A university group for digital construction wants a tracked construction robot arm that drives itself to a spot on a building site, surveys the room and lays bricks there. Today its laboratory arm can't leave the hall. The group writes its own motion control and alters the arm between experiments, so every drive, sensor and joint must be open to it.

The machine must pass site doors and ride in a goods hoist. It must drive off at any time, also where there is no mains supply and no time to charge anything, and turn on the spot on concrete. At work it plugs into the group's own cabinet, which stands apart. The arm must not be able to move unless the machine stands safely, an emergency stop must be in reach at either end, and a failed supply must not drop a brick at once. Rain, dust and rough handling are normal.

The maker is a builder of special machines. It cuts, machines, welds, prints and paints, and has foundries, moulders, forges, gear cutters, heat treaters and drive suppliers on call.

| Need | Target or limit |
|---|---|
| Yearly volume | 10, to order |
| Reach, first axis to wrist centre | 2.55 m |
| Payload with tool | 40 kg |
| Tool face | ISO 9409-1-80-6-M8 |
| Bricks, gripped face | 250 x 120 mm |
| Hold after supply failure | 5 s |
| Folded for travel | 0.9 m wide, 2.0 m high, 2.0 m long |
| Mass | 1,350 kg at most |
| Floor space when standing to work | 3.0 x 2.2 m |
| Height difference under it | 80 mm |
| Travel | 1.5 km/h or more; ten drives a day, up to 10 min each |
| Cabinet plugs | heavy-duty size 16 B; M23 signal, 17 poles |

---

**What tips it over**

A 40 kg load at 2.55 m on a machine that passes a 0.9 m door is a stability problem first. I plan for 1,100 kg, or 10.8 kN. The track edges lie 390 mm from the middle, so on its tracks the machine resists at most 10.8 x 0.39 = 4.2 kN m. With axes 1 to 3 held to 55 % of their peak torque, I estimate the arm's tipping moment at 6.4 kN m, still to be tested.

A wider carrier would need 6.4 / 10.8 = 0.59 m each side, or 1.19 m in all, which misses the door. With ballast the machine would have to weigh 6.4 / 0.39 = 16.4 kN, about 1,670 kg, which misses the hoist. So four legs fold along the sides and swing out by 135°.

Two folded legs share each side, which puts each jack 540 mm from its hinge. Swung out at that length, the feet stand 0.68 m from the middle and hold 7.4 kN m, which is thin. I let each leg slide out another 280 mm. The feet then stand 0.88 m out and hold 9.5 kN m. At full torque axis 2 alone adds 0.45 x 7.5 = 3.4 kN m, and 9.8 would tip it, so the 55 % must be locked in the drives, where no motion program can lift it. They stand in the group's cabinet, so the lock has to be set there.

**Legs worked by hand**

I take 8 kN on one jack, about 70 % of the loaded machine. At the knuckle's edge that is 8 x 0.752 = 6.0 kN m. The outer tube, 100 x 80 x 10 in S460, has a section modulus of 74 cm³ with its round corners and sees 81 MPa. The sliding joint is harder worked. From the pad's loaded edge to the rear face of the inner leg's end plate is 117 mm, so the upper pad takes at least 8 x 472 / 117 = 32 kN. That local load, not plain bending, asks for thick walls and bronze pads ground to fit. I estimate 291 MPa in the tube wall there. With its yield of 355, S355 would leave a factor of 1.22 where a stabiliser asks 1.5, so the outer tube is S460, though it is scarce in small lots. Its 1.58 is close for an estimate, and strain gauges on a leg under 8 kN must confirm it.

The jacks are M30 screws with bronze nuts. They go down 350 mm to the ground and 105 mm further.

**No leg, no arm**

The arm can tip the machine over on its tracks, so its release may not depend on the operator's memory. Each leg has a sensor for its lock pin, one for its swing and one for its load. A safety controller with an inclinometer closes both stop channels only with all legs out, locked and loaded, and the deck level within 2°. A stop button sits at each end of the deck.

**Driving without mains**

Two hydraulic travel motors give 600 N m each. At the sprocket's pitch radius of 126 mm that is 4.76 kN a track. To turn on the spot at a friction of 0.7 needs 0.7 x 10.8 x 1.152 / 4 = 2.2 kN m; the tracks give 2 x 4.76 x 0.30 = 2.9.

Full drive puts 6.3 kW into the oil. Ten drives of ten minutes are 10.5 kWh, before the pump's losses. Lead-acid cells of 35 Wh/kg, drained by 80 %, would weigh 375 kg. Even without the engine's 53 kg that makes 1,100 + 375 - 53 = 1,422 kg, past the limit of 1,350. Lithium cells would be light enough, but must wait for a charge. A 7 kW air-cooled diesel with a tandem gear pump drives off at any time. One pump section feeds each track, so the two sides don't steal oil from each other.

Going forward, the sprocket at the front draws the track in over the idler at the rear, so both runs pull on the idler: 2 x 4.76 = 9.5 kN. Its recoil spring is therefore preloaded to 9.7 kN, and a grease cylinder sets the tension. Those 2 % lie within a coil spring's tolerance, so each spring has to be measured and shimmed.

**An arm that folds past itself**

The lower arm hangs on one side of the shoulder only, and the forearm folds back beside it. A fork would be stiffer, but I estimate its second plate at 70 kg. At mid-length that adds 0.38 kN m to axis 2, which has only about 0.4 to spare.

**What each axis needs and has**

- Axis 1: about 630 kg m² at full stretch, by estimate. The rated 1,500 N m gives 2.4 rad/s². The hollow reducer's main bearing carries 5.7 kN m of tilt, and 11.4 in a stop, against about 3.2 static.
- Axis 2: with its centre 0.34 m past the wrist the load asks 40 x 9.81 x 2.72 = 1,067 N m, and the links about 1.6 kN m by estimate. Against this 2.7 stands 3.1 kN m, from a 22 N m motor and a 171:1 reducer. There is no balancer.
- Axis 3: the same load asks 40 x 9.81 x 1.62 = 636 N m, and the links about 0.3 kN m by estimate; 1.13 kN m available through 141:1.
- Axis 4: 40 kg held 0.34 m off the axis asks 133 N m; 145 available. The bent wrist and the valve box take some of the 12 left, so they must be weighed before release.
- Axis 5: 138 N m, just within its 140 N m reducer. The same 133 N m leave 5 for reducer 6 and the flange, which must be weighed too.
- Axis 6: 80 N m, which holds 40 kg up to 0.20 m off its axis.

At the shoulder, 17 M12 screws on a 236 mm circle carry the peak of 7.5 kN m: 7,500 / 0.118 / 17 = 3.7 kN each. Tightened to 60 kN in grade 12.9, each grips 9 kN at a friction of 0.15.

Motors 4 to 6 sit in the elbow, behind the forearm, so that they load axis 3 little. Axes 5 and 6 are driven by two shafts, one inside the other, and by bevel gears in the wrist.

**Castings, plate and frameless motors**

At ten a year I want no metal moulds. The base, turning frame and lower arm are sand-cast ductile iron. The elbow, forearm tube and wrist are sand-cast A356, where mass hurts most. Casting gives hollow shapes with cable ways inside; it asks for draft, core openings and 3 mm of stock on machined faces. The carrier is laser-cut and welded S355, with S460 for the outer leg tubes. The elbow's rear cover is printed in PA12.

Servo parts, brakes, resolvers, reducers and bevel gears are bought. The housings round them are ours, which leaves every joint open to the group.

**Bricks, air and cables**

The larger gripper has an open area of 192 x 72 mm. At 0.8 bar below atmosphere it pulls 1.1 kN, while 25 kg weigh 245 N. Its valves keep their position without power, and a coil of hose behind a non-return valve is the reserve.

All lines for the arm rise through the hollow first axis. Outside, the tool's cable and one vacuum tube loop over the elbow to the valve box on the forearm. A cable and two tubes go on from there to the tool. These loops limit axes 4 and 6 to half a turn each way while they are fitted.

**Putting it together and getting back in**

The undercarriage comes first, then the deck with its legs and power pack. The arm is built aside and lowered onto two guide sleeves, then held down by six M16 screws. Motor 3 comes out through a hatch in the elbow, and track tension is set through a small cover in the beam.

**Check against the brief**

- Volume: met, with one exception in lot size. The motor housings are sawn from three extruded profiles, and a year takes only 3 m of the largest, so one press run must last for years.
- Reach: met, 175 + 1,095 + 1,282 = 2,552 mm.
- Payload: missed at the worst pose with the larger gripper, whose face can stand 0.38 m from axis 5. The wrist holds 40 kg only while the common centre lies within 0.34 m of axis 5 and 0.20 m of axis 6, so heavy blocks need a closer tool. Common bricks don't.
- Tool face and cabinet plugs: met, six M8 on 80 mm; size 16 B, and M23 with 17 poles.
- Bricks: met; the gripper is 220 x 100 mm.
- Five-second hold: to be tested.
- Folded size: met, 0.80 m wide over the leg plungers, about 1.73 m high over the valve box's cable and 1.72 m long.
- Mass: met by estimate, 1,100 kg; a heavier build of 1,200 would still pass.
- Floor space: met, 2.56 x 1.85 m.
- Height difference: met, 105 mm of jack travel.
- Speed: met, 0.792 m a turn at 42 turns a minute is 2.0 km/h, against 1.5. Turning on concrete: to be tested.
- Ten-minute drives: missed at full pull, to be tested on easy ground. There is no oil cooler. The engine's 7.0 kW less 5.2 at the sprockets leave 1.8 kW, which warm a full tank of 8.8 litres by about 7 K a minute, or 70 K in ten. The return line needs a 1.8 kW cooler with a 12 V fan, for which the deck must find room.
- Survey: a 3D laser scanner is on the tool; its accuracy for laying bricks is to be tested.
- Rain, dust and rough handling: not shown. Only the leg sensors and their controller are specified to IP67. The vacuum pump, valve box, scanners and starter box need a rating or hoods, then a spray and shake test.
- Stop buttons: one at each end, but only 0.46 m above the ground, where ISO 13850 recommends 0.6 to 1.7 m. They must be raised on posts. Arm interlock: fitted, to be tested together with the tipping moment.

The diesel's exhaust indoors is a weak spot I can't accept: the engine needs a particle filter with oxidation catalyst, whose back-pressure and place have to be settled with the engine's maker. In closed rooms the engine runs only with an extractor fan on, fed by a generator outdoors where there is no mains. The filter, the oil cooler, the stop buttons' posts, a closer tool for heavy blocks and a second damper for axis 2 are not in the model that follows yet, and all of them hold up its release. So does the 55 % limit, until it is locked in the cabinet's drives.

Weak spots I accept: an engine that slows if both tracks pull at full pressure; 100 turns to bring each jack down; and a recoil spring at 828 MPa in full recoil, for which its wire is silicon-chromium steel. The ends of travel of axes 4 to 6 stay open: the controller alone guards them, and an overrun tears the tool's lines, so these limits must be locked in the cabinet as well. The forward end of axis 2 has no other guard either. Straight ahead the lower arm strikes the deck at about 143°, so the controller ends axis 2 at 135°. The frame still needs a second damper that stops the arm between the two. Its seat has to be worked out, clear of the cables and far enough from the axis to take the blow.

design.py (build123d, millimetres) builds the pieces and their assembly, and ends with product, the parts list, where each made piece names the folder of its shop programs. Its other words: bodies: what moves as one, the first standing still; joins: how the copies of a body hold; joints: a tree, each at 0 in the pose drawn; stops: copies that meet at the end of a range; couples: gears, screws, belts and cables; followers: pushed along until they touch; springs: their two ends; cables: drawn only; order: each copy with the way it comes from, and how far; show: about six seconds of the product at work; yearly: how many are made in a year; spec: the ratings, loads, sizes and flows of such a product; drives: what moves each axis; tools: tool points with their payload. Part 1 of 7:

FILE: design.py
"""Tracked building robot: a six-axis arm of 2.55 m reach on a diesel-hydraulic carrier with four swing-out legs, folded for travel."""

import math
from bisect import bisect
from collections import namedtuple
from contextlib import contextmanager
from functools import cache
from itertools import accumulate

from build123d import *


# ---------------------------------------------------------------- shop sizes
LEAD_IN = 0.5
EDGE_BREAK = 0.3  # on cut edges that a hand meets
PRESS, HARD_PRESS, BUSH_PRESS = 0.03, 0.05, 0.09  # oversize in a gear; where it bears more; of a large bronze bush
BEARING_FIT = 0.01  # k5 in an inner ring, N7 round an outer ring
UNDERSIZE = 0.02  # a bevel gear's bore, on a k5 shaft; a keyway in a shaft
SHRINK = 0.08  # a stator's oversize in its warmed housing
BOND_GAP = 0.04
LIP_SQUEEZE = 0.2
PILOT_PLAY = 0.05
RUN_PLAY = 0.1
STOCK = 3  # on the machined faces of castings
DRAFT = 1.5
BACKLASH, AXIS_4_BACKLASH = 0.1, 0.07  # off each gear's teeth as hobbed; they grow in the quench and are not ground
SLIP = 0.02  # off a shaft or onto a seat, where a part slides on by hand
PITCH = {3: 0.5, 4: 0.7, 5: 0.8, 6: 1, 8: 1.25, 10: 1.5, 12: 1.75, 16: 2, 30: 3.5}
GLAND_PITCH = 1.5
CLEARANCE = {3: 3.4, 4: 4.5, 5: 5.5, 6: 6.6, 8: 9, 10: 11, 12: 13.5, 16: 17.5}
COARSE_CLEARANCE = {4: 4.8, 5: 5.8, 6: 7}  # ISO 273 coarse, for holes that are extruded
COUNTERBORE = {5: 10.5, 6: 11.5, 8: 14.5, 10: 18, 12: 20}
CAP_HEAD = {3: (5.5, 2.5), 4: (7, 3), 5: (8.5, 4), 6: (10, 5), 8: (13, 6), 10: (16, 8), 12: (18, 10), 16: (24, 14)}  # head, key
HEX_HEAD = {8: (13, 5.3), 10: (16, 6.4), 12: (18, 7.5), 16: (24, 10)}  # across flats, height
BEARINGS = {6001: (12, 28, 8), 6204: (20, 47, 14), 6205: (25, 52, 15), 6304: (20, 52, 15), 6805: (25, 37, 7), 6902: (15, 28, 7), 6305: (25, 62, 17), 6812: (60, 78, 10), 7014: (70, 110, 20)}
KEY_LENGTH, KEYWAYS = 10, {3: (1.8, 1.4), 4: (2.5, 1.8)}  # DIN 6885, by the key's width: depth in the shaft, in the hub
SUNK_HEAD, SUNK_BELOW = 11.2, 2  # ISO 10642 M5, and how far under the face it lies
PLUG, PLUG_LENGTH, MARK_D = 10, 10, 3.5

# ---------------------------------------------------------------- track units
TRACK_Y, TRACK_WIDTH = 300, 180  # gauge and width
TRACK_PITCH, TRACK_LINKS, SPROCKET_TEETH = 72, 43, 11
TRACK_INSIDE_R, TRACK_CARCASS_R, WHEEL_Z, GUIDE_LUG_H, GUIDE_LUG_TIP = 116, 138, 154, 24, 24
WHEELBASE = (TRACK_LINKS - SPROCKET_TEETH) * TRACK_PITCH / 2
SPROCKET_X = 592
IDLER_X = SPROCKET_X - WHEELBASE
SPROCKET_T, SPROCKET_TIP_R, HUB_D, HUB_PCD, TRAVEL_SPIGOT, TRAVEL_PCD = 20, 134, 136, 160, 125, 156
BEAM_T, BEAM_BEND, BEAM_HALF, BEAM_BOTTOM, BEAM_TOP, BEAM_FRONT, BEAM_NOSE = 6, 14, 65, 69, 220, 455, -630
BEAM_ROOM = BEAM_HALF - BEAM_T
ROLLER_XS, ROLLER_Z, ROLLER_HALF, IDLER_HALF = [-340 + 228 * k for k in range(4)], 100, 50, 35
WHEEL_BEARING, WHEEL_SEAL, ROLLER_FLANGE_H = 6304, (20, 52, 7), 9
CIRCLIP_T, CIRCLIP_GROOVE = 2, (55, 2.15)  # DIN 472 for a bore of 52
HATCH_X, HATCH_Z, HATCH_SCREWS = -188, 164, (-72, 72)
DRIVE_PLATE_T, GUIDE_X, TRACK_GUIDE_W, GUIDE_SCREWS = 15, 15, 72, (-50, 50)
BEAM_WEB_X, AXLE_END = 415, 16
TENSION_Z, YOKE_X, YOKE_PLATE_T, RECOIL, DRAW_BOLT = 181, -413, 15, 12, 60  # the spring just fits between a roller's flange and the beam's top
SPRING_D, SPRING_WIRE, SPRING_COILS, SPRING_FITTED, SPRING_FREE = 62.5, 12.5, 8, 162, 201  # its preload of 9.7 kN is above the 9.5 kN that the drive puts on the idler
CHEEK_H, CHEEK_T, CHEEK_Y, RAIL, RAIL_X, BULKHEAD_X, NIPPLE_X = 40, 20, 48, 15, -500, -103, -136
CROSS_X, CROSS_TUBE, SADDLE_T, BEARER_Y, SADDLE_SCREW_X = 260, 90, 20, 150, 65

# ---------------------------------------------------------------- deck and legs
DECK_BOTTOM, DECK_TOP, DECK_T, DECK_HALF_X, DECK_HALF_Y = 345, 500, 10, 690, 290
FLOOR_Z = DECK_BOTTOM + DECK_T
WEB_H = DECK_TOP - DECK_BOTTOM - 2 * DECK_T
HAND_HOLE = (575, 105)  # in the floor
SIDE_WEB, END_WEB, RIB_XS = (515, 275), (675, 175), (60, 480)  # where the webs end
HINGE_X, HINGE_Y, HINGE_D, LUG_T, KNUCKLE_D, KNUCKLE_H, BUSH_D, THRUST_T = 642, 318, 50, 20, 136, 120, 60, 2
LOCK_PCD, LOCK_D, LOCK_HOLE, LOCK_LENGTH, LOCK_DEPTH, CAP_T, SWING = 104, 16, 16.2, 268, 88, 10, 135
LEG_Z, LEG_OFFSET, OUTER_LEG = 440, 22, (100, 80)
INNER_LEG, OUTER_LEG_WALL, INNER_LEG_WALL, LEG_CORNER = (70, 50), 10, 8, 1.5  # hot-finished tubes, whose corner radius is so many walls
LEG_MOUTH, PLUNGER_U, PLUNGER_SCREWS, PLUNGER_PULL, PLUNGER_FLANGE_T = 485, 440, (-29, 29), 8, 6
PAD_LENGTH, PAD_WIDTH, PAD_T, SLIDER_T = 117, 36, 4.8, 20
PAD_RELIEF, PAD_NOSE_T, PAD_SUNK_SCREWS = 20, 4.5, (-58, -29)  # the load bears behind the mouth's free edge, and ahead of the countersinks
INNER_LEG_START = KNUCKLE_D / 2 + SLIDER_T
LEG_SLIDE = LEG_MOUTH - PAD_LENGTH - INNER_LEG_START
JACK_U, BARREL_D, BARREL_H, NUT_D, NUT_H, JACK_THREAD, JACK_TOP, FOOT_H = 540, 84, 100, 52, 114, 30, 1050, 40
LOCK_OUT, LONG_LOCK_LENGTH = 180, 356
JACK_DROP, JACK_LIFT, NUT_THREAD_H, FOOT_PIN, FOOT_PIN_H = LEG_Z - BARREL_H / 2 - FOOT_H, 105, 60, 20, 18  # down to the ground, and the carrier off it
JACK_TURNS, JACK_END_TURNS, LOCK_FREE = JACK_DROP / PITCH[JACK_THREAD], (JACK_DROP + JACK_LIFT) / PITCH[JACK_THREAD], LUG_T + THRUST_T + KNUCKLE_H + 10
SEAT_D, SEAT_T, SEAT_PLATE, SEAT_RIM = 570, 30, 35, 366
PROBE_D, PROBE_PITCH, PROBE_LENGTH, PROBE_GAP = 12, 1, 70, 2  # two inductive sensors a leg: one sees the lock pin right down, the other the knuckle
SWING_SENSOR_H, KNUCKLE_RECESS = 50, (24, 8)  # above the deck's floor; across and deep
LOAD_SENSOR_AT, LOAD_SENSOR_SCREWS, LOAD_SENSOR_EAR = (160, 25), (-22, 22), 7.5  # on the leg's inboard face: from the hinge, and off the middle
MONITOR_AT, MONITOR_SIZE, MONITOR_SCREWS, MONITOR_FOOT = (-22, -142), (56, 80, 40), [(0, -48), (0, 48)], 5

# ---------------------------------------------------------------- power pack
ENGINE_Y, CRANK_Z, ENGINE_FACE_X, MOUNT_H, ADAPTER_T, BELL_D, BELL_LENGTH, BELL_PCD = -20, 505, -318, 25, 25, 138, 118, 116
ENGINE_MOUNTS = [(x, ENGINE_Y + y) for x in (-485, -385) for y in (-112, 112)]
PUMP_SCREWS, PUMP_PORT, PUMP_SECTION, BELL_SPIGOT = [(-36, 0), (36, 0)], (48, 36), 50, 92
BELL_DRAIN_D, BELL_DRAIN_Z = 10, 86  # underneath: the key reaches the coupling's set screw through it, and leaked oil runs out
TANK_AT, TANK_SIZE, TANK_H, TANK_EARS = (-71, 155), (150, 200), 322, [(-90, -70), (-90, 70), (45, -115)]
FILLER_AT, SUCTION_AT, FILTER_AT, DRAIN_AT, SUCTION_TURN = (20, -45), (-35, -60), (-20, 58), (0, -55), -106
FILLER_THREAD, SUCTION_THREAD, DRAIN_THREAD, FILTER_WAY, FILTER_PCD, FILTER_SCREWS = 26, 30, 16, 50, 70, [120, 300]
SUCTION_BORE, RETURN_BORE, TANK_PORT_H, SUCTION_REACH, FILTER_REACH = 20, 16, 22, 28, 40  # 25 l/min flow at 1.3 and 2.1 m/s
STAND_AT, STAND_T, STAND_BEND, STAND_H, STAND_SCREWS = (-262, 185), 8, 12, 235, [(-42, -35), (-42, 35)]
STARTER_BOX_AT, STARTER_BOX_SCREWS = (30, 178), [(-18, 0), (18, 0)]
VALVE_AT, VALVE_SCREWS, HOSE_WAY = (58, 0), [(-32, -47), (32, -47)], (-222, 80)
VALVE_PORTS, VALVE_RETURN, VALVE_FOOT, STOP_BUTTON_AT = [(x, z) for z in (28, 56) for x in (-24, 0, 24)], (-22, 28, 122), 12, (130, 100)
DECK_EARTH, BASE_EARTH = (-25, -70), (76, 157.5)  # x and y; radius and angle
BATTERY_AT, BATTERY_SIZE, BATTERY_RODS = (-170, -148), (175, 87, 130), (-98, 98)
VACUUM_AT, VACUUM_FOOT, VACUUM_SCREWS = (-415, 195), 7, [(x, y) for x in (-70, 70) for y in (-52, 52)]
VACUUM_PORT, VACUUM_THREAD, CHECK_VALVE_H = (60, 0, 120), 16, 36

# ---------------------------------------------------------------- arm: links and pose
AXIS_1_X, SHOULDER_X, SHOULDER_Z, LOWER_ARM, ELBOW_OFFSET, FOREARM, WRIST_LENGTH = 300, 175, 495, 1095, 175, 1270, 135
POSE = {1: 0, 2: -82.5, 3: 74.5, 4: -65, 5: 118, 6: 115}
LIMITS = {1: (-180, 180), 2: (-90, 135), 3: (-180, 75), 4: (-400, 400), 5: (-120, 120), 6: (-400, 400)}  # free once the leg monitor allows it and the arm is raised

# Base and axis 1: heights above the arm's foot.
FOOT_ANGLES, FOOT_BOLT, FOOT_H_BASE, BASE_PARTING, SLEEVE_D = (0, 120, 240), (258, 35), 35, 10, 25
BASE_CEILING, REDUCER_1_Z, NECK_Z, FRAME_CEILING, MOTOR_1_Z, BASE_TOP = 106, 138, 170, 270, 290, 130
STOP_D, STOP_PIN_X, STOP_PIN_Z, STOP_PIN_LENGTH = 28, 189, 230, 96
STOP_PIN_SOCKET, STOP_PIN_GROOVE, STOP_PIN_GROOVE_Z, STOP_PIN_SCREW = 56, (25, 9), 30, 40
SET_SCREW_SPOT, SET_SCREW_PROUD = 14, 2.5  # its spot face
DOG_T, DOG_RADII, DOG_SLOT_R, DOG_NOSE, DOG_SCREWS, DOG_SHOULDER, DOG_SLIDE = 15, (131, 173), 152, (201, 14), [160, 200], 16, 9.3
BASE_COVER_R, BASE_COVER_T, BASE_COVER_PCD, BASE_COVER_SCREWS = 214, 2, 408, [a + b for a in FOOT_ANGLES for b in (30, 60, 90)]
BASE_GROMMET_AT, BASE_GROMMET_HOLES = (-100, -13), {9: 10, 8: -2, 5: -12}
VACUUM_INLET = (-245, 75)  # x and height on the duct's left wall, under all that turns with the frame
DUCT_X, DUCT_HALF, DUCT_DRAFT, DUCT_H, PANEL_T, PANEL_Y, PANEL_Z = -277, 136, 1.2, 198, 5, -41, 104
PANEL_WINDOW, PANEL_SCREWS = (78, 75), [(u, v) for u in (-70, 0, 70) for v in (-84, 84)]  # the panel comes out past the tank
POWER_SOCKET_AT, SIGNAL_SOCKET_AT, SIGNAL_THREAD = (18, -52), (-58, -52), 20
POWER_CUT_OUT, POWER_SCREWS = (86, 35), [(a * 51.5, b * 16) for a in (-1, 1) for b in (-1, 1)]  # heavy-duty socket, size 16 B
RESOLVER_BOARD, RESOLVER_BOARD_AT, BRAKE_BOARD, BRAKE_BOARD_AT, BUTTON_PITCH, STANDOFF_H = (150, 60), (0, 3), (150, 34), (0, 55), 20, 8
RESOLVER_LAMP, BRAKE_LAMP = (-25, 25), (69, -2.5)
GUARD, GUARD_T, GUARD_SCREWS, MEMBRANE_T, MEMBRANE_SQUEEZE, BUTTON_GAP = (-78, 78, 18, 78), 5, [(x, y) for x in (-61, 61) for y in (26, 70)], 1, 0.15, 0.5
CABLE_TUBE_D, CABLE_TUBE_PCD, CABLE_TUBE_TOP, CENTRE_GEAR_Z, CENTRE_GEAR_PCD = 60, 84, 284, 234, 93
WINDOW_FLOOR, TUBE_GROMMET_D, BASE_DRAIN_D, BASE_DRAIN_PCD = 299, 56, 6, 270
THROUGH_AXIS_1 = {"black": (16, 12, -10.5), "orange": (14, 13, 9.5), "motor 1": (13, -10, -15.5), "motor 2": (13, -3.5, 18.5), "tool": (7, -19.5, 9), "earth": (5, 2, -22), "vacuum": (12, -6, 1.5)}  # diameter, x, y

# Shoulder and elbow: z runs across the arm, toward the lower arm's side.
REDUCER_FACE, OUTPUT_FACE, BOLT_FACE, ARM_FACE, ARM_PARTING, MOTOR_2_Z, MOTOR_3_Z = 108, 135, 165, 240, 160, -22, 45
Reducer = namedtuple("Reducer", "spigot flange case_pcd case_screw output output_pcd output_screw ratio")
REDUCERS = {1: Reducer(210, 250, 233, 10, 170, 136, 12, 36.75), 2: Reducer(290, 335, 312, 10, 262, 236, 12, 171), 3: Reducer(190, 222, 206, 8, 160, 140, 10, 141),
            5: Reducer(100, 122, 112, 5, 80, 60, 6, 33), 6: Reducer(70, 92, 81, 5, 60, 36, 6, 21)}
SHOULDER_BOLTS = [180 + 15 * k for k in range(-6, 7)] + [-30, -15, 15, 30]
ELBOW_BOLTS = [22.5 * k for k in range(-4, 5)] + [135, 225]
LOWER_ARM_LAYERS = [(139, 149, 97), (ARM_PARTING, 152, 100), (ARM_FACE, 101, 66)]  # z, radius at the shoulder, at the elbow
LOWER_ARM_ROOM = [(148, 141, 89), (ARM_PARTING + 2, 141, 89), (231, 95, 59)]
LOWER_ARM_BOSSES, LOWER_ARM_BOSS_H = [(x, side * y) for x, y in ((202, 58), (505, 58), (829, 52)) for side in (-1, 1)], 5
LOWER_ARM_DRAINS = LOWER_ARM_BOSSES[:2] + LOWER_ARM_BOSSES[-2:]
CORE_HOLES, ARM_SLOT, CLAMPS, CLAMP_SCREWS = (540, 820), (320, 210, 36), [(155, -8, 0), (955, -8, -42)], (-30, 30)
ADAPTER_PCD, HANGER_AT, HANGER_D, HANGER_BEND, HANGER_FOOT_T, HANGER_SCREWS = 166, (138, 107), 16, 32, 10, [(0, -32), (0, 32)]  # radius and angle from axis 2
FRAME_EARTH, ARM_EARTH, ELBOW_EARTH = (0, -88), (470, 32), (30, -15)
SHOULDER_DAMPER, SHOULDER_DAMPER_AT = (40, 66), (-60, 280, 140)  # across and high; on the frame
ELBOW_DAMPER, ELBOW_STOP_R, ELBOW_DAMPER_ANGLES, ELBOW_LUG_ANGLE, ELBOW_LUG_LENGTH, ELBOW_LUG_GRIP, ELBOW_LUG_SOCKET = (34, 26), 130, [145, 215], 37.5, 34, 21, 6
GROMMET_D, GROMMET_HOLES, FRAME_GROMMET_Z, ELBOW_GROMMET_Z = 36, {16: -8, 14: 9}, 98, 106

# Elbow housing: rows of x along the forearm, y0 to y1 high, z0 to z1 across.
ELBOW_ROWS = [(x, y0, y1, z0, z1, (6, 4), 0) for x, y0, y1, z0, z1 in [(-137, -30, 298, -126, 95), (-100, -98, 310, -154, 102), (-50, -130, 314, -174, 104), (0, -138, 316, -180, 104),
                                                                     (60, -122, 318, -173, 104), (110, -62, 318, -148, 108), (163, 28, 311, -118, 116)]]
ELBOW_WALL, ELBOW_REAR, ELBOW_FRONT, MOTOR_PLATE_T = 8, -130, 156, 14
ELBOW_BOSSES, ELBOW_CABLE_AT = [(x, y) for x in (-66, 66) for y in (180, 255)], (118, 120)
ELBOW_COVER_SCREWS = [(y, z) for y in (50, 150, 250) for z in (-97, 73)]
MOTOR_HATCH_Z, MOTOR_HATCH_D, MOTOR_HATCH_PCD, MOTOR_WAY = -184, 190, 175, 160  # motor 3 comes out through it
ELBOW_CAST_FACE = 117  # the bosses are cast higher than the shell's crest, so that the raw casting stands on them
ELBOW_PADS, ELBOW_PAD_D = [(x, 200) for x in (-66, 66)], 36  # faced with the hatch's ring: the casting stands on these three while it is machined
EAR_R, EAR_T, EAR_SUNK, HATCH_EARS_PCD, HATCH_EARS = 10, 12, 8, 144, [22.5 + 90 * k for k in range(4)]  # clamping ears inside the elbow's openings
REAR_EARS = [(68, 0, 180), (150, 46, 90), (176, -68, 270), (250, 0, 0)]  # y, z, and the way to the rim
SLEEVE = (9, 13, 8)  # in the printed cover: outside, flange, length
PLATE_DOWELS, DOWEL_D, DOWEL_DEPTH, DOWEL_SLOT, ADAPTER_PILOT = [(-103, 0), (103, 0)], 8, 9, 9.5, (100, 3)
PLATE_SCREWS = [(u * a, v * b) for u, v in ((62, 108), (100, 72)) for a in (-1, 1) for b in (-1, 1)]
NOSE_PCD, NOSE_SCREWS, WRIST_MOTOR_ANGLE, GEARBOX_LENGTH, GEARBOX_RATIO = 206, [90 + s * a for s in (-1, 1) for a in (20, 70, 110, 150)], 40, 64, 20

# Forearm: distances from axis 3.
NOSE_START = ELBOW_FRONT + MOTOR_PLATE_T
WHEEL_6_X, WHEEL_5_X, GEAR_4_X, REAR_BEARING_X, FRONT_BEARING_X = 174, 190, 208, 232, 316
TUBE_START, TUBE_END, SPINDLE_PCD, GEAR_4_PCD, FLARE_SCREW, FLARE_T = 366, 1102, 88, 54, 45, 18
OUTER_SHAFT, OUTER_SHAFT_BODY, INNER_SHAFT, END_FLOAT, SHAFT_GROWTH = 25, 28, 12, 0.05, 0.5
PRELOAD_GAP, PRELOAD_RING_T, GEAR_4_HUB, NEEDLE_BEARING = 0.04, 2, 80, (20, 26, 12)
NEEDLE_X = REAR_BEARING_X - PRELOAD_RING_T
DRESS_X, DRESS_H, TUBE_D, VALVE_BOX_AT = 830, 95, 98, (1160, -118)
DRESS_SCREWS, VALVE_BOX_SCREWS = (-30, 30), [(-35, -30), (35, 30)]

# Wrist: from its centre, z along axis 5.
WRIST_FACE = TUBE_END - FOREARM
CHEEK_R, CHEEK_TAIL_R, CHEEK_IN, CHEEK_OUT, POCKET_Z, CHEEK_GEAR_Z, TILT_HALF, TILT_FRONT, REDUCER_5_Z, REDUCER_6_X = 78, 60, 49, 100, 70, 84, 47, 80, 40, 110
CARTRIDGE_D, CARTRIDGE_PCD, CARTRIDGE_NOSE, TRUNNION_ROOM = 60, 72, 30, 70
WRIST_COVER_SCREWS = [(71, 0), (22, 67), (22, -67), (-64, 55), (-64, -55), (-160, 0)]
FLANGE_PCD, FLANGE_RECESS = 80, 50  # ISO 9409-1-80-6-M8

# Gears: module, teeth, width, bore, the teeth's thinning, the key's width
Gear = namedtuple("Gear", "module teeth width bore backlash key", defaults=(BACKLASH, 0))
GEARS = {"centre gear": Gear(2, 100, 18, 76), "axis 1 pinion": Gear(2, 25, 22, 24), "forearm gear": Gear(1.5, 80, 20, 30, AXIS_4_BACKLASH), "axis 4 pinion": Gear(1.5, 20, 20, 14, AXIS_4_BACKLASH),
         "wrist pinion": Gear(1.5, 28, 14, 11), "axis 5 wheel": Gear(1.5, 52, 12, OUTER_SHAFT + BOND_GAP, key=4), "axis 6 wheel": Gear(1.5, 52, 12, 10, key=3),
         "cheek pinion": Gear(1.5, 60, 12, 12, key=4), "cheek wheel": Gear(1.5, 80, 12, 12, key=4)}
WRIST_PINION_LENGTH, PULLER_PCD, END_WASHER, END_GAP = 30, 40, (18, 3), 0.2
Bevel = namedtuple("Bevel", "module teeth")
BEVEL, MITRE, BEVEL_FACE = Bevel(2.25, 24), Bevel(1.75, 20), 6  # the face width along the axis
MITRE_R = MITRE.module * MITRE.teeth / 2


def centres(a, b):
    return GEARS[a].module * (GEARS[a].teeth + GEARS[b].teeth) / 2


MOTOR_1_X, CROSS_SHAFT_X = -centres("centre gear", "axis 1 pinion"), -centres("cheek pinion", "cheek wheel")

# Servo motors by frame size
Motor = namedtuple("Motor", "diagonal bore rotor stack front housing rear cap spigot pcd screw tie tie_r bearing seal shoulder tip brake resolver torque")
MOTORS = {140: Motor(146, 120, 70, 110, 22, 150, 20, 68, 110, 165, 10, 6, 68.5, 6205, (47, 7), 36, 58, (100, 34), (52, 16), 22),
          110: Motor(114, 94, 54, 66, 20, 98, 18, 56, 90, 130, 8, 5, 53.5, 6204, (42, 7), 12, 40, (76, 26), (37, 14), 9.5),
          70: Motor(72, 57, 32, 52, 14, 74, 12, 56, 50, 82, 5, 4, 33.3, 6001, (22, 5), 17, 47, (44, 20), (26, 12), 2.2)}
MOTOR_SPIGOT_H, MOTOR_PILOT_H, STATOR_SHOULDER, BRAKE_SCREW, STATOR_PINS = 4, 3, 2, {140: 5, 110: 4, 70: 3}, {140: (6, 14), 110: (6, 12), 70: (4, 10)}
SOCKETS = {"Motor socket": (20, 23), "Motor power socket": (32, 40), "Resolver socket": (16, 17), "Signal socket": (SIGNAL_THREAD, 23)}  # thread in the wall, size of the plug
MOTOR_SOCKETS = {140: {"Motor power socket": 0, "Resolver socket": -90}, 110: {"Motor socket": 0}, 70: {"Motor socket": None}}  # at these angles round the cap, or in its end
SOCKET_STEM, PLUG_THREAD = SOCKETS["Motor socket"]
SOCKET_H = round(0.6 * PLUG_THREAD)
CAP_END_T, LEAD_WAY, MOTOR_PLUG, MOTOR_PLUG_SEAT = 6, (12, 14), (26, 75), 6  # the way past the resolver: across, and off the axis; an M23 plug: across, long, and off the cap
WAVE_SPRINGS, WAVE_ROOM, WAVE_SQUEEZE = {140: (41, 51, 0.5, 200, 2.9), 110: (37, 46, 0.5, 160, 2.3), 70: (21, 27, 0.3, 60, 0.55)}, 2, 0.2  # bore, outside, strip, N when fitted, grams

# ---------------------------------------------------------------- tool
TOOL_T, TOOL_BEND, TOOL_DROP, TOOL_LEAN, TOOL_YAW, TOOL_DISC_T = 8, 12, 102, 110, 45, 20
TOOL_X, TOOL_Y, TOOL_H, TOOL_LIP = (-430, 55), (-100, 50), 240, 72
TOOL_MID_Y = sum(TOOL_Y) / 2
TOOL_FOOT_SCREWS = [(x, -55) for x in (-30, 10, 50)]
SCANNER_X, SCANNER_SCREWS = -250, [(x, y) for x in (-70, 70) for y in (-64, 64)]
GRIPPERS = {"pad": (220, 100, 36), "bar": (150, 48, 32)}  # length, width, height
GRIPPER_SCREWS, PAD_X, BAR_Z, FOAM_T, SENSOR_SCREWS, SWITCH_Z = {"pad": (-102, 102), "bar": (-50, 50)}, -250, 52, 12, (-35, 35), 110

UP, DOWN, AHEAD, BACK, FAR, NEAR = (0, 0, 1), (0, 0, -1), (1, 0, 0), (-1, 0, 0), (0, 1, 0), (0, -1, 0)
FLIP = Rot(180, 0, 0)


# ================================================================ places
def facing(origin, way, x_dir=None):
    """A place at origin whose z points along way."""
    return Plane(origin=origin, x_dir=x_dir, z_dir=way).location


def polar(r, angle):
    return r * math.cos(math.radians(angle)), r * math.sin(math.radians(angle))


def spots(points, z=0):
    return [Pos(x, y, z) for x, y in points]


def ring(pcd, count, z=0, first=0):
    """Places on a pitch circle: so many evenly, or at a list of angles."""
    return spots([polar(pcd / 2, a) for a in (count if isinstance(count, list) else [first + 360 * k / count for k in range(count)])], z)


def on(frame, places):
    return [frame * p for p in places]


def under(places):
    return [p * FLIP for p in places]


def outer_seat(number):
    """Diameter and depth of a bearing's seat in its housing."""
    _, outside, width = BEARINGS[number]
    return outside - BEARING_FIT, width


def board_holes(size):
    return [(a * (size[0] / 2 - 5), b * (size[1] / 2 - 5)) for a in (-1, 0, 1) for b in (-1, 1)]


# ================================================================ sketches and features
def outline(points, radius=0, plane=Plane.XY):
    """A polygon with rounded corners; a point (x, y, r) has a radius of its own."""
    corners = [(*p, radius)[:3] if isinstance(p, tuple) else (p.X, p.Y, radius) for p in points]
    with BuildSketch(plane) as shape:
        Polygon(*[c[:2] for c in corners], align=None)
        for r in sorted({c[2] for c in corners} - {0}):
            fillet([shape.vertices().sort_by_distance(c[:2])[0] for c in corners if c[2] == r], r)
    face = shape.sketch.face()
    return face if face.normal_at().dot(plane.z_dir) > 0 else -face


def rectangle(x0, x1, y0, y1, radius=0, plane=Plane.XY):
    return outline([(x0, y0), (x1, y0), (x1, y1), (x0, y1)], radius, plane)


def hull(*circles, plane=Plane.XY):
    """The taut outline round circles (x, y, r), given anticlockwise."""
    pairs = list(zip(circles, circles[1:] + circles[:1]))
    normals = [math.degrees(math.atan2(b[1] - a[1], b[0] - a[0]) - math.acos((a[2] - b[2]) / math.dist(a[:2], b[:2]))) for a, b in pairs]
    rim = lambda c, angle: Vector(c[:2]) + Vector(polar(c[2], angle))
    edges = []
    for k, (a, b) in enumerate(pairs):
        before, after = normals[k - 1], normals[k]
        edges.append(Edge.make_three_point_arc(rim(a, before), rim(a, before + (after - before) % 360 / 2), rim(a, after)))
        edges.append(Edge.make_line(rim(a, after), rim(b, after)))
    return plane * Face(Wire(edges))


def arc_slot(r, first, last, width, plane=Plane.XY):
    with BuildSketch(plane) as shape:
        SlotArc(Edge.make_three_point_arc(*(polar(r, a) for a in (first, (first + last) / 2, last))), width)
    face = shape.sketch.face()
    return face if face.normal_at().dot(plane.z_dir) > 0 else -face


def turned(start, outside, inside=(), edge=LEAD_IN, blend=0):
    """Half section of a round piece about Z. Steps are (diameter, to z), or (from diameter, to diameter, to z) for a cone; square outer corners are chamfered, blunt ones blended."""
    def chain(steps):
        points, z = [], start
        for *d, end in steps:
            points += [(d[0] / 2, z), (d[-1] / 2, end)]
            z = end
        return points
    corners = chain(outside) + chain(inside or [(0, outside[-1][-1])])[::-1]
    corners = [Vector(p) for k, p in enumerate(corners) if p != corners[k - 1]]
    points = []
    for before, p, after in zip(corners[-1:] + corners, corners, corners[1:] + corners[:1]):
        a, b = p - before, after - p
        if edge and p.X > 0 and a.normalized().cross(b.normalized()).Z > 0.9 and min(a.length, b.length) > 2.5 * edge:
            points += [p - a.normalized() * edge, p + b.normalized() * edge]
        elif abs(a.normalized().cross(b.normalized()).Z) > 1e-9:
            points.append((p.X, p.Y, blend) if a.normalized().dot(b.normalized()) > 0.8 else p)
    return outline(points, plane=Plane.XZ)


def round_bar(d, z0, z1):
    return Solid.make_cylinder(d / 2, z1 - z0, Plane.XY.offset(z0))


def block(x0, x1, y0, y1, z0, z1):
    return Solid.make_box(x1 - x0, y1 - y0, z1 - z0, Plane(origin=(x0, y0, z0)))


def drafted(face, up, down, draft=DRAFT):
    """A face on the parting, drawn out to both sides with draft."""
    return Solid.extrude_taper(face, face.normal_at() * up, draft).fuse(Solid.extrude_taper(-face, -face.normal_at() * down, draft)).clean()


def bent(corners, thickness, radius, plane):
    """The section of a bent sheet: corners lie on its middle line, radius is the inner one."""
    with BuildSketch(plane) as shape:
        with BuildLine():
            FilletPolyline(*corners, radius=radius + thickness / 2)
        trace(line_width=thickness)
    return shape.sketch


def hole(d, depth):
    return round_bar(d, -depth, 0)


def seat(d, depth, lead=LEAD_IN):
    """A bore with a lead-in, from z = 0 down."""
    return Solid.revolve(turned(-depth, [(d, -lead), (d, d + 2 * lead, 0)], edge=0), 360, Axis.Z)


def bore(d, length, lead=LEAD_IN):
    """A bore with a lead-in at both ends, from z = 0 up."""
    return Solid.revolve(turned(0, [(d + 2 * lead, d, lead), (d, length - lead), (d, d + 2 * lead, length)], edge=0), 360, Axis.Z)


def thread_depth(m, engaged):
    return math.ceil(engaged + 2 * PITCH[m])


@cache
def tapped(m, engaged):
    """A blind tapped hole for a screw that goes in so far, with the drill's run-out and point."""
    depth, core = thread_depth(m, engaged), round(m - PITCH[m] + 0.01, 1)
    drilled = depth + math.ceil(2 * PITCH[m])
    return Solid.revolve(turned(-drilled - core / 2 * math.tan(math.radians(20)), [(0, core, -drilled), (core, -depth), (m, 0)], edge=0), 360, Axis.Z)


def reamed(d, depth):
    """A blind hole for a dowel, with the drill's run-out and point."""
    core = d - 0.15
    return Solid.revolve(turned(-depth - 1.5 - core / 2 * math.tan(math.radians(20)), [(0, core, -depth - 1.5), (core, -depth), (d, 0)], edge=0), 360, Axis.Z)


def dowel_slot():
    """For the second dowel of a pair along x: it sets the angle only, so the dowels' distance may scatter."""
    with BuildSketch() as shape:
        SlotOverall(DOWEL_SLOT, DOWEL_D + SLIP)
    return shape.sketch.face()


def plug_port(depth):
    """Tapped for a socket plug, and drilled on through a thick wall."""
    return Solid.revolve(turned(-depth, [(PLUG - PITCH[PLUG], -PLUG_LENGTH - 4), (PLUG, 0)], edge=0), 360, Axis.Z)


def dimple(d, depth, point=140):
    """A shallow hole with the drill's point."""
    return Solid.revolve(turned(-depth - d / 2 / math.tan(math.radians(point / 2)), [(0, d, -depth), (d, 3)], edge=0), 360, Axis.Z)


def sync_mark():
    """With an axis at zero, the marks on its two links lie in line"""
    return dimple(MARK_D, 2)


def key_outline(width, under=UNDERSIZE):
    """About the key's middle, with the shaft along z and its surface at x = 0. The keyway, P9, is that much under the key's width."""
    with BuildSketch(Plane.YZ.offset(-KEYWAYS[width][0])) as shape:
        SlotOverall(KEY_LENGTH, width - under, rotation=90)
    return shape.sketch.face()


def shaft_keyway(width):
    return Solid.extrude(key_outline(width), (width, 0, 0))


def clear(m, depth):
    return hole(CLEARANCE[m], depth)


def counterbored(m, depth, sunk):
    return Solid.revolve(turned(-depth, [(CLEARANCE[m], -sunk), (COUNTERBORE[m], 0)], edge=0), 360, Axis.Z)


def countersunk(m, depth):
    return Solid.revolve(turned(-depth, [(CLEARANCE[m], -SUNK_BELOW - (SUNK_HEAD - CLEARANCE[m]) / 2), (CLEARANCE[m], SUNK_HEAD + 2 * SUNK_BELOW, 0)], edge=0), 360, Axis.Z)


def cut(cutter, places=(Pos(),)):
    """Takes the cutter out of the part being built, at each place."""
    with Locations(*places):
        add(cutter, mode=Mode.SUBTRACT)


def join(solid, places=(Pos(),)):
    with Locations(*places):
        add(solid)


def gear_outline(gear):
    """Involute teeth of 20 degrees, one on +x."""
    m, pitch_r = gear.module, gear.module * gear.teeth / 2
    base, tip, root = pitch_r * math.cos(math.radians(20)), pitch_r + m, pitch_r - 1.25 * m
    involute = lambda r: math.sqrt(max(r * r / base / base - 1, 0)) - math.acos(min(base / r, 1))
    half = lambda r: math.degrees((math.pi * m / 2 - gear.backlash) / 2 / pitch_r + involute(pitch_r) - involute(r))
    foot, step, edges = root + 0.3 * m, 360 / gear.teeth, []
    fillet_angle = half(foot) + math.degrees(0.22 * m / root)
    for k in range(gear.teeth):
        at = lambda r, angle: polar(r, k * step + angle)
        edges += [Edge.make_line(at(root, -fillet_angle), at(foot, -half(foot))), Edge.make_three_point_arc(*(at(r, -half(r)) for r in (foot, pitch_r, tip))),
                  Edge.make_line(at(tip, -half(tip)), at(tip, half(tip))), Edge.make_three_point_arc(*(at(r, half(r)) for r in (tip, pitch_r, foot))),
                  Edge.make_line(at(foot, half(foot)), at(root, fillet_angle)), Edge.make_line(at(root, fillet_angle), at(root, step - fillet_angle))]
    return Face(Wire(edges))


def section(x, y0, y1, z0, z1, n, mid, slope):
    """The outline across X at x: y0 to y1 wide at height mid, z0 to z1 high. n: 2 an ellipse, 3 full, 6 nearly square; (above, below) if they differ. Both halves lean in from mid by slope, the draft."""
    y, half, edges = (y0 + y1) / 2, (y1 - y0) / 2, []
    for high, power in zip((z1 - mid, z0 - mid), n if isinstance(n, tuple) else (n, n)):
        lean = min(slope * abs(high), 0.6 * half)
        turns = [k * math.pi / 400 for k in range(401)]
        rise = [abs(math.sin(t)) ** (2 / power) if 0 < k < 400 else 0 for k, t in enumerate(turns)]
        fine = [Vector(x, y + (half - lean * r) * math.copysign(abs(math.cos(t)) ** (2 / power), math.cos(t)), mid + high * r) for t, r in zip(turns, rise)]
        run = [0, *accumulate((b - a).length for a, b in zip(fine, fine[1:]))]
        spots = [(bisect(run, s := run[-1] * k / 12) - 1, s) for k in range(1, 12)]
        points = [fine[0], *(fine[i] + (fine[i + 1] - fine[i]) * ((s - run[i]) / (run[i + 1] - run[i])) for i, s in spots), fine[-1]]
        ways = [Vector(0, -lean, way * high).normalized() * (run[-1] / 12) for way in (1, -1)]
        edges.append(Edge.make_spline(points, ways, parameters=list(range(13)), scale=False))
    return Wire(edges)


def even(rows):
    """Rows at even steps, on curves that pass through the given ones and never overshoot them: a loft through uneven sections bulges."""
    flat = [(*r[:5], *(r[5] if isinstance(r[5], tuple) else (r[5], r[5])), r[6]) for r in rows]
    steps = [math.hypot(b[0] - a[0], max(abs(v - u) for u, v in zip(a[1:5], b[1:5]))) for a, b in zip(flat, flat[1:])]
    rates = [[(v - u) / h for u, v in zip(a, b)] for a, b, h in zip(flat, flat[1:], steps)]
    slopes = [rates[0], *([2 * p * q / (p + q) if p * q > 0 else 0 for p, q in zip(a, b)] for a, b in zip(rates, rates[1:])), rates[-1]]
    out, count = [], min(max(round(sum(steps) / 15), 20), 40)
    for i in range(count):
        s, k = i * sum(steps) / (count - 1), 0
        while k < len(steps) - 1 and s > steps[k]:
            s, k = s - steps[k], k + 1
        t, h = s / steps[k], steps[k]
        r = [(1 + 2 * t) * (1 - t) ** 2 * a + t * (1 - t) ** 2 * h * p + t * t * (3 - 2 * t) * b + t * t * (t - 1) * h * q for a, b, p, q in zip(flat[k], flat[k + 1], slopes[k], slopes[k + 1])]
        out.append((*r[:5], (r[5], r[6]), r[7]))
    return out


def body(rows, wall=0.0):
    """A smooth solid along X through rows (x, y0, y1, z0, z1, n, mid), drafted from mid; with wall, the room inside it."""
    slope = lambda some, k, i: (some[min(k + 1, len(some) - 1)][i] - some[max(k - 1, 0)][i]) / (some[min(k + 1, len(some) - 1)][0] - some[max(k - 1, 0)][0])
    rows = even([(r[0], *(r[i] + wall * math.hypot(1, slope(rows, k, i)) * (1 if i % 2 else -1) for i in range(1, 5)), *r[5:]) for k, r in enumerate(rows)])
    steep = [min(math.hypot(1, max(abs(slope(rows, k, 1)), abs(slope(rows, k, 2)))), 4) for k in range(len(rows))]
    return Solid.make_loft([section(*r, math.tan(math.radians(DRAFT)) * s) for r, s in zip(rows, steep)])


# ================================================================ standard parts
def hexagon(across, z=0):
    return outline([polar(across / math.sqrt(3), 60 * k) for k in range(6)], plane=Plane.XY.offset(z))


@cache
def make_screw(m, length):
    head, key = CAP_HEAD[m]
    with BuildPart() as part:
        revolve(turned(-length, [(m, 0), (head, m)], edge=0), Axis.Z)
        extrude(hexagon(key, m), -0.55 * m, mode=Mode.SUBTRACT)
    return part.part


@cache
def make_bolt(m, length):
    with BuildPart() as part:
        extrude(hexagon(HEX_HEAD[m][0]), HEX_HEAD[m][1])
        add(hole(m, length))
    return part.part


def make_sunk_screw(m, length):
    with BuildPart() as part:
        revolve(turned(-length, [(m, (m - SUNK_HEAD) / 2), (m, SUNK_HEAD, 0)], edge=0), Axis.Z)
        extrude(hexagon(3), -2, mode=Mode.SUBTRACT)
    return part.part


def make_key(width):
    with BuildPart() as part:
        extrude(key_outline(width, 0), width, AHEAD)
    return part.part


def make_washer(bore, outside, thickness):
    with BuildPart() as part:
        revolve(turned(0, [(outside, thickness)], [(bore, thickness)], edge=0), Axis.Z)
    return part.part


def make_set_screw(m, length):
    with BuildPart() as part:
        revolve(turned(-length, [(m, 0)]), Axis.Z)
        extrude(hexagon(m / 2), -m / 2, mode=Mode.SUBTRACT)
    return part.part


@cache
def make_rod(m, length):
    with BuildPart() as part:
        add(hole(m, length))
    return part.part


@cache
def make_dome_nut(m):
    across = {4: 7, 5: 8, 6: 10}[m]
    with BuildPart() as part:
        extrude(hexagon(across), 0.8 * m)
        revolve(outline([(0, 0), (0.475 * across, 0), (0.475 * across, 2 * m, 0.46 * across), (0, 2 * m)], plane=Plane.XZ), Axis.Z)
        cut(round_bar(m, 0, 1.2 * m))
    return part.part


def make_dowel(d, length):
    with BuildPart() as part:
        revolve(turned(0, [(d, length)]), Axis.Z)
    return part.part


@cache
def make_bearing_ring(number, inner):
    bore, outside, width = BEARINGS[number]
    split, play = bore + 0.32 * (outside - bore), 0 if inner else RUN_PLAY
    race = [(split + play, (width - play) / 2 - 1), (split + play + 1.5, (width + play) / 2 + 1), (split + play, width)]
    with BuildPart() as part:
        revolve(turned(0, race, [(bore, width)]) if inner else turned(0, [(outside, width)], race), Axis.Z)
    return part.part


def make_lip_seal(shaft, outside, width):
    lip, rim = shaft / 2 - LIP_SQUEEZE, outside / 2
    with BuildPart() as part:
        revolve(outline([(lip, width * 0.6), (shaft / 2 + 1, 0), (rim - 0.5, 0), (rim, 0.5), (rim, width - 0.5), (rim - 0.5, width), (rim - 1.5, width),
                         (rim - 1.5, 1.5), (shaft / 2 + 2, 1.5), (shaft / 2 + 1.5, width * 0.8), (lip, width * 0.8)], plane=Plane.XZ), Axis.Z)
    return part.part


def make_compression_sleeve(m):
    outside, flange, length = SLEEVE
    with BuildPart() as part:
        revolve(turned(-length, [(outside, 0), (flange, 1)], [(CLEARANCE[m], 1)], edge=0), Axis.Z)
    return part.part


def make_earth_lug():
    with BuildPart() as part:
        extrude(hull((0, 0, 6), (16, 0, 3)), 1)
        join(round_bar(5.5, 9, 19), [facing((0, 0, 3), AHEAD)])
        cut(hole(6.4, 1), [Pos(0, 0, 1)])
    return part.part


def make_grommet(holes):
    """Slit to each hole, so that it goes onto cables that have their plugs."""
    with BuildPart() as part:
        revolve(turned(-10, [(GROMMET_D + 2 * LIP_SQUEEZE, 0), (GROMMET_D + 7, 3)]), Axis.Z)
        for d, x in holes.items():
            cut(round_bar(d, -10, 3), [Pos(x, 0)])
    return part.part


def make_tube_grommet():
    """Slit likewise. It turns with the frame and shuts the cable tube against rain and grit; its head stands above the window's floor, which drains to the open side"""
    with BuildPart() as part:
        revolve(turned(-10, [(TUBE_GROMMET_D + 2 * LIP_SQUEEZE, 0), (TUBE_GROMMET_D + 7, 5)]), Axis.Z)
        for d, x, y in THROUGH_AXIS_1.values():
            cut(round_bar(d, -10, 5), [Pos(x, y)])
    return part.part


@cache
def make_socket(name):
    """A keyed round socket that screws into a wall."""
    thread, barrel = SOCKETS[name]
    length, mouth = round(0.6 * barrel), barrel / 2 - 2
    with BuildPart() as part:
        revolve(turned(-5, [(thread, 0), (barrel, length)], [(0, 5), (2 * mouth, length)]), Axis.Z)
        extrude(hexagon(barrel + 2), 3)
        add(block(mouth - 1.5, mouth + 1, -1, 1, 4, length - 1))
    return part.part


def make_shoulder_screw():
    """ISO 7379, 16 x 16 with an M12 end; z = 0 is its shoulder."""
    with BuildPart() as part:
        revolve(turned(-18, [(12, 0), (DOG_SHOULDER, DOG_SHOULDER), (24, DOG_SHOULDER + 11)], edge=0), Axis.Z)
        extrude(hexagon(8, DOG_SHOULDER + 11), -6, mode=Mode.SUBTRACT)
    return part.part


def make_damper(d, height):
    """Polyurethane round a steel core, whose stud screws in."""
    with BuildPart() as part:
        revolve(turned(-10, [(10, 0), (d, height)], edge=2), Axis.Z)
    return part.part


# ================================================================ track units
def track_stations(phase):
    """Places round the track, one a link: origin on the inner face, x along the run, y outward."""
    pitch_r = SPROCKET_TEETH * TRACK_PITCH / (2 * math.pi)
    half_lap, places = WHEELBASE + math.pi * pitch_r, []
    for k in range(TRACK_LINKS):
        lap, s = divmod((k + phase) * TRACK_PITCH, half_lap)
        run, turn = min(s, WHEELBASE) - WHEELBASE / 2, math.degrees(max(s - WHEELBASE, 0) / pitch_r)
        places.append(Rot(0, 0, 180 * lap) * Pos(run, 0) * Rot(0, 0, 180 + turn) * Pos(0, TRACK_INSIDE_R))
    return places


def make_track():
    """An offset-rail track: the two rows of lugs stand half a pitch apart, so that a roller passes from one row to the other."""
    carcass, tread = TRACK_CARCASS_R - TRACK_INSIDE_R, WHEEL_Z - TRACK_INSIDE_R
    bar = Solid.extrude(outline([(-25, carcass - 4), (25, carcass - 4), (17, tread), (-17, tread)]), (0, 0, 72))
    tip = GUIDE_LUG_TIP / 2
    lug = Solid.extrude(outline([(-tip - 4, 3), (-tip, -GUIDE_LUG_H), (tip, -GUIDE_LUG_H), (tip + 4, 3)]), (0, 0, 15))
    with BuildPart() as part:
        with BuildSketch():
            SlotCenterToCenter(WHEELBASE, 2 * TRACK_CARCASS_R)
            SlotCenterToCenter(WHEELBASE, 2 * TRACK_INSIDE_R, mode=Mode.SUBTRACT)
        extrude(amount=TRACK_WIDTH / 2, both=True)
        cut(block(-25, 25, -8, carcass + 2, -13, 13), track_stations(0.5))
        join(bar, [p * Pos(0, 0, z) for p in track_stations(0) for z in (-87, 15)])
        join(lug, [p * Pos(0, 0, z) for phase, z in ((0.25, -30), (0.75, 15)) for p in track_stations(phase)])
    return part.part


def make_beam_half(side):
    """Two halves, welded along the top, with the root ground flush over the spring: the channel is too deep for the brake"""
    middle, top = BEAM_HALF - BEAM_T / 2, BEAM_TOP - BEAM_T / 2
    bend_foot = BEAM_TOP - BEAM_T - BEAM_BEND
    flank = [(-586, BEAM_TOP), (-586, bend_foot), (-612, 190), (BEAM_NOSE, 162), (BEAM_NOSE, 138), (-606, 102), (-564, BEAM_BOTTOM), (400, BEAM_BOTTOM), (BEAM_FRONT, 84), (BEAM_FRONT, BEAM_TOP)]
    across = lambda x, z: facing((x, BEAM_HALF, z), FAR, AHEAD)
    with BuildPart() as part:
        extrude(bent([(-middle, BEAM_BOTTOM), (-middle, top), (middle, top), (middle, BEAM_BOTTOM)], BEAM_T, BEAM_BEND, Plane.YZ), -BEAM_NOSE, both=True)
        extrude(outline(flank, plane=Plane.XZ), BEAM_HALF, both=True, mode=Mode.INTERSECT)
        extrude(rectangle(BEAM_NOSE, -415, -20, 20, 8, Plane.XY.offset(BEAM_TOP)), -BEAM_T, mode=Mode.SUBTRACT)  # the idler's slot
        extrude(rectangle(HATCH_X - 44, NIPPLE_X + 10, HATCH_Z - 16, TENSION_Z + 10, 6, Plane.XZ), BEAM_HALF, both=True, mode=Mode.SUBTRACT)  # to the grease nipple
        cut(clear(12, 2 * BEAM_HALF), [across(x, ROLLER_Z) for x in ROLLER_XS])
        cut(hole(6, 2 * BEAM_HALF), [across(HATCH_X + x, HATCH_Z) for x in HATCH_SCREWS])
        split(bisect_by=Plane.XZ, keep=Keep.BOTTOM if side > 0 else Keep.TOP)
    return part.part


def make_hatch():
    with BuildPart() as part:
        extrude(rectangle(-86, 86, -42, 34, 5), 3)
        cut(clear(6, 3), spots([(x, 0) for x in HATCH_SCREWS], 3))
    return part.part

def make_rail():
    with BuildPart() as part:
        Box(160, RAIL, RAIL)
    return part.part


def beam_inside(low):
    """The room in the beam above low, with the tensioner's axis as its origin."""
    top, corner = BEAM_TOP - BEAM_T - TENSION_Z, BEAM_BEND + 1
    return outline([(-BEAM_ROOM, low), (BEAM_ROOM, low), (BEAM_ROOM, top - corner), (BEAM_ROOM - corner, top), (corner - BEAM_ROOM, top), (-BEAM_ROOM, top - corner)])


def make_bulkhead():
    """Stands in the beam and takes the grease cylinder's thrust."""
    with BuildPart() as part:
        extrude(beam_inside(-29), DECK_T)
        cut(clear(12, DECK_T), [Pos(0, 0, DECK_T)])
    return part.part


def make_beam_web():
    """Closes the beam where the drive plate bears on its flank"""
    with BuildPart() as part:
        extrude(beam_inside(-98), DECK_T)
        cut(hole(26, DECK_T), [Pos(0, 0, DECK_T)])  # the way for the key to the grease cylinder's screw
    return part.part


def make_drive_plate():
    with BuildPart() as part:
        extrude(hull((0, 0, 106), (-212, 60, 6), (-212, -72, 6)), DRIVE_PLATE_T)
        cut(hole(TRAVEL_SPIGOT + 0.4, DRIVE_PLATE_T), [Pos(0, 0, DRIVE_PLATE_T)])
        cut(clear(10, DRIVE_PLATE_T), ring(TRAVEL_PCD, 6, DRIVE_PLATE_T, 30))
    return part.part


def make_cross_tube():
    with BuildPart() as part:
        with BuildSketch():
            RectangleRounded(CROSS_TUBE, CROSS_TUBE, 8)
            RectangleRounded(CROSS_TUBE - 10, CROSS_TUBE - 10, 3, mode=Mode.SUBTRACT)
        extrude(amount=TRACK_Y - BEAM_HALF, both=True)
    return part.part


SADDLE_PLUG_WELDS = [(0, side * BEARER_Y) for side in (-1, 1)]  # into the cross tube, under the bearers


def make_saddle():
    with BuildPart() as part:
        with BuildSketch() as plan:
            Rectangle(CROSS_TUBE, 2 * TRACK_Y + 84)
            with Locations((0, -BEARER_Y), (0, BEARER_Y)):
                Rectangle(2 * SADDLE_SCREW_X + 44, 70)
            fillet(plan.vertices(), 12)
        extrude(amount=SADDLE_T)
        cut(clear(12, SADDLE_T), spots([(a * SADDLE_SCREW_X, b * BEARER_Y) for a in (-1, 1) for b in (-1, 1)], SADDLE_T))
        cut(hole(8, SADDLE_T), spots(SADDLE_PLUG_WELDS, SADDLE_T))
    return part.part


def make_guide_tab():
    with BuildPart() as part:
        extrude(rectangle(-73, 73, 0, 22, 2), BEAM_T)
        cut(clear(6, BEAM_T), spots([(x, 12) for x in GUIDE_SCREWS], BEAM_T))
    return part.part


def track_guide_outline():
    return outline([(-70, 0), (70, 0), (70, 17), (56, 25), (-56, 25), (-70, 17)])


def make_track_guide():
    """The upper run's lugs slide on it."""
    with BuildPart() as part:
        extrude(track_guide_outline(), -TRACK_GUIDE_W)
        cut(tapped(6, 19), spots([(x, 12) for x in GUIDE_SCREWS]))
    return part.part


CIRCLIP_DEPTH = WHEEL_SEAL[2] + 1 + CIRCLIP_T
WHEEL_SEAT = CIRCLIP_DEPTH + BEARINGS[WHEEL_BEARING][2]


def wheel_bore(half):
    """At each end a bearing, a circlip and a lip seal; the rooms between them are packed with grease. Side loads go through a circlip and its bearing to the axle's shoulder."""
    outside = outer_seat(WHEEL_BEARING)[0]
    return [(outside, WHEEL_SEAT - half), (44, half - WHEEL_SEAT), (outside, half)]


def circlip_places(half):
    return [end * Pos(0, 0, half - CIRCLIP_DEPTH) for end in (Pos(), FLIP)]


def make_circlip():
    outside = CIRCLIP_GROOVE[0] / 2
    with BuildPart() as part:
        with BuildSketch():
            Circle(outside)
            with Locations((1, 0)):
                Circle(outside - 3.7, mode=Mode.SUBTRACT)
            with PolarLocations(outside - 3.5, 2, -16, 64):
                Circle(3.2)
                Circle(1.25, mode=Mode.SUBTRACT)
            add(outline([(0, 0), polar(2 * outside, -10), polar(2 * outside, 10)]), mode=Mode.SUBTRACT)
        extrude(amount=CIRCLIP_T)
    return part.part


def make_roller():
    tread = 2 * (ROLLER_Z - (WHEEL_Z - TRACK_INSIDE_R + GUIDE_LUG_H))
    flange = tread + 2 * ROLLER_FLANGE_H
    with BuildPart() as part:
        revolve(turned(-ROLLER_HALF, [(tread, -13), (tread + 14, flange, -9), (flange, 9), (flange, tread + 14, 13), (tread, ROLLER_HALF)], wheel_bore(ROLLER_HALF)), Axis.Z)
        cut(round_bar(CIRCLIP_GROOVE[0], 0, CIRCLIP_GROOVE[1]), circlip_places(ROLLER_HALF))
    return part.part


def make_idler():
    rim = 2 * TRACK_INSIDE_R
    with BuildPart() as part:
        revolve(turned(-IDLER_HALF, [(66, -20), (66, 90, -13), (rim - 8, rim, -9), (rim, 9), (rim, rim - 8, 13), (90, 66, 20), (66, IDLER_HALF)], wheel_bore(IDLER_HALF)), Axis.Z)
        cut(round_bar(CIRCLIP_GROOVE[0], 0, CIRCLIP_GROOVE[1]), circlip_places(IDLER_HALF))
    return part.part


def axle_section(half, wheel_half):
    journal = BEARINGS[WHEEL_BEARING][0]
    return turned(-half, [(journal + BEARING_FIT, WHEEL_SEAT - wheel_half), (journal + 7, wheel_half - WHEEL_SEAT), (journal + BEARING_FIT, half)])


def make_roller_axle():
    with BuildPart() as part:
        revolve(axle_section(BEAM_ROOM, ROLLER_HALF), Axis.Z)
        cut(tapped(12, 16), [Pos(0, 0, BEAM_ROOM), FLIP * Pos(0, 0, BEAM_ROOM)])
    return part.part


def make_idler_axle():
    end = CHEEK_Y + CHEEK_T / 2 - 1
    with BuildPart() as part:
        revolve(axle_section(CHEEK_Y - CHEEK_T / 2, IDLER_HALF), Axis.Z)
        revolve(turned(-end, [(AXLE_END + HARD_PRESS, end)]), Axis.Z)
    return part.part


YOKE_SCREWS = [(a * CHEEK_Y, b * 10) for a in (-1, 1) for b in (-1, 1)]


def make_yoke_cheek():
    with BuildPart() as part:
        extrude(rectangle(-24, YOKE_X - IDLER_X, -CHEEK_H / 2, CHEEK_H / 2), CHEEK_T / 2, both=True)
        cut(hole(AXLE_END, CHEEK_T), [Pos(0, 0, CHEEK_T / 2)])
        cut(tapped(8, 15), [facing((YOKE_X - IDLER_X, v, 0), AHEAD) for _, v in YOKE_SCREWS[:2]])
    return part.part


def make_yoke_plate():
    side, rod = CHEEK_Y + CHEEK_T / 2, TENSION_Z - WHEEL_Z
    half = [(17, 0), (22, -CHEEK_H / 2), (side, -CHEEK_H / 2), (side, CHEEK_H / 2), (36, CHEEK_H / 2), (30, rod + 28)]
    with BuildPart() as part:
        extrude(outline(half + [(-u, v) for u, v in half[::-1]], 3), YOKE_PLATE_T)
        cut(hole(20.3, YOKE_PLATE_T), [Pos(0, rod, YOKE_PLATE_T)])
        cut(clear(8, YOKE_PLATE_T), spots(YOKE_SCREWS, YOKE_PLATE_T))
    return part.part


def make_recoil_spring():
    """It is coiled long and preset: pressed 5 past full recoil until its free length stays"""
    with BuildPart() as part:
        revolve(turned(0, [(SPRING_D, SPRING_FITTED)], [(SPRING_D - 2 * SPRING_WIRE, SPRING_FITTED)], edge=0), Axis.Z)
    return part.part
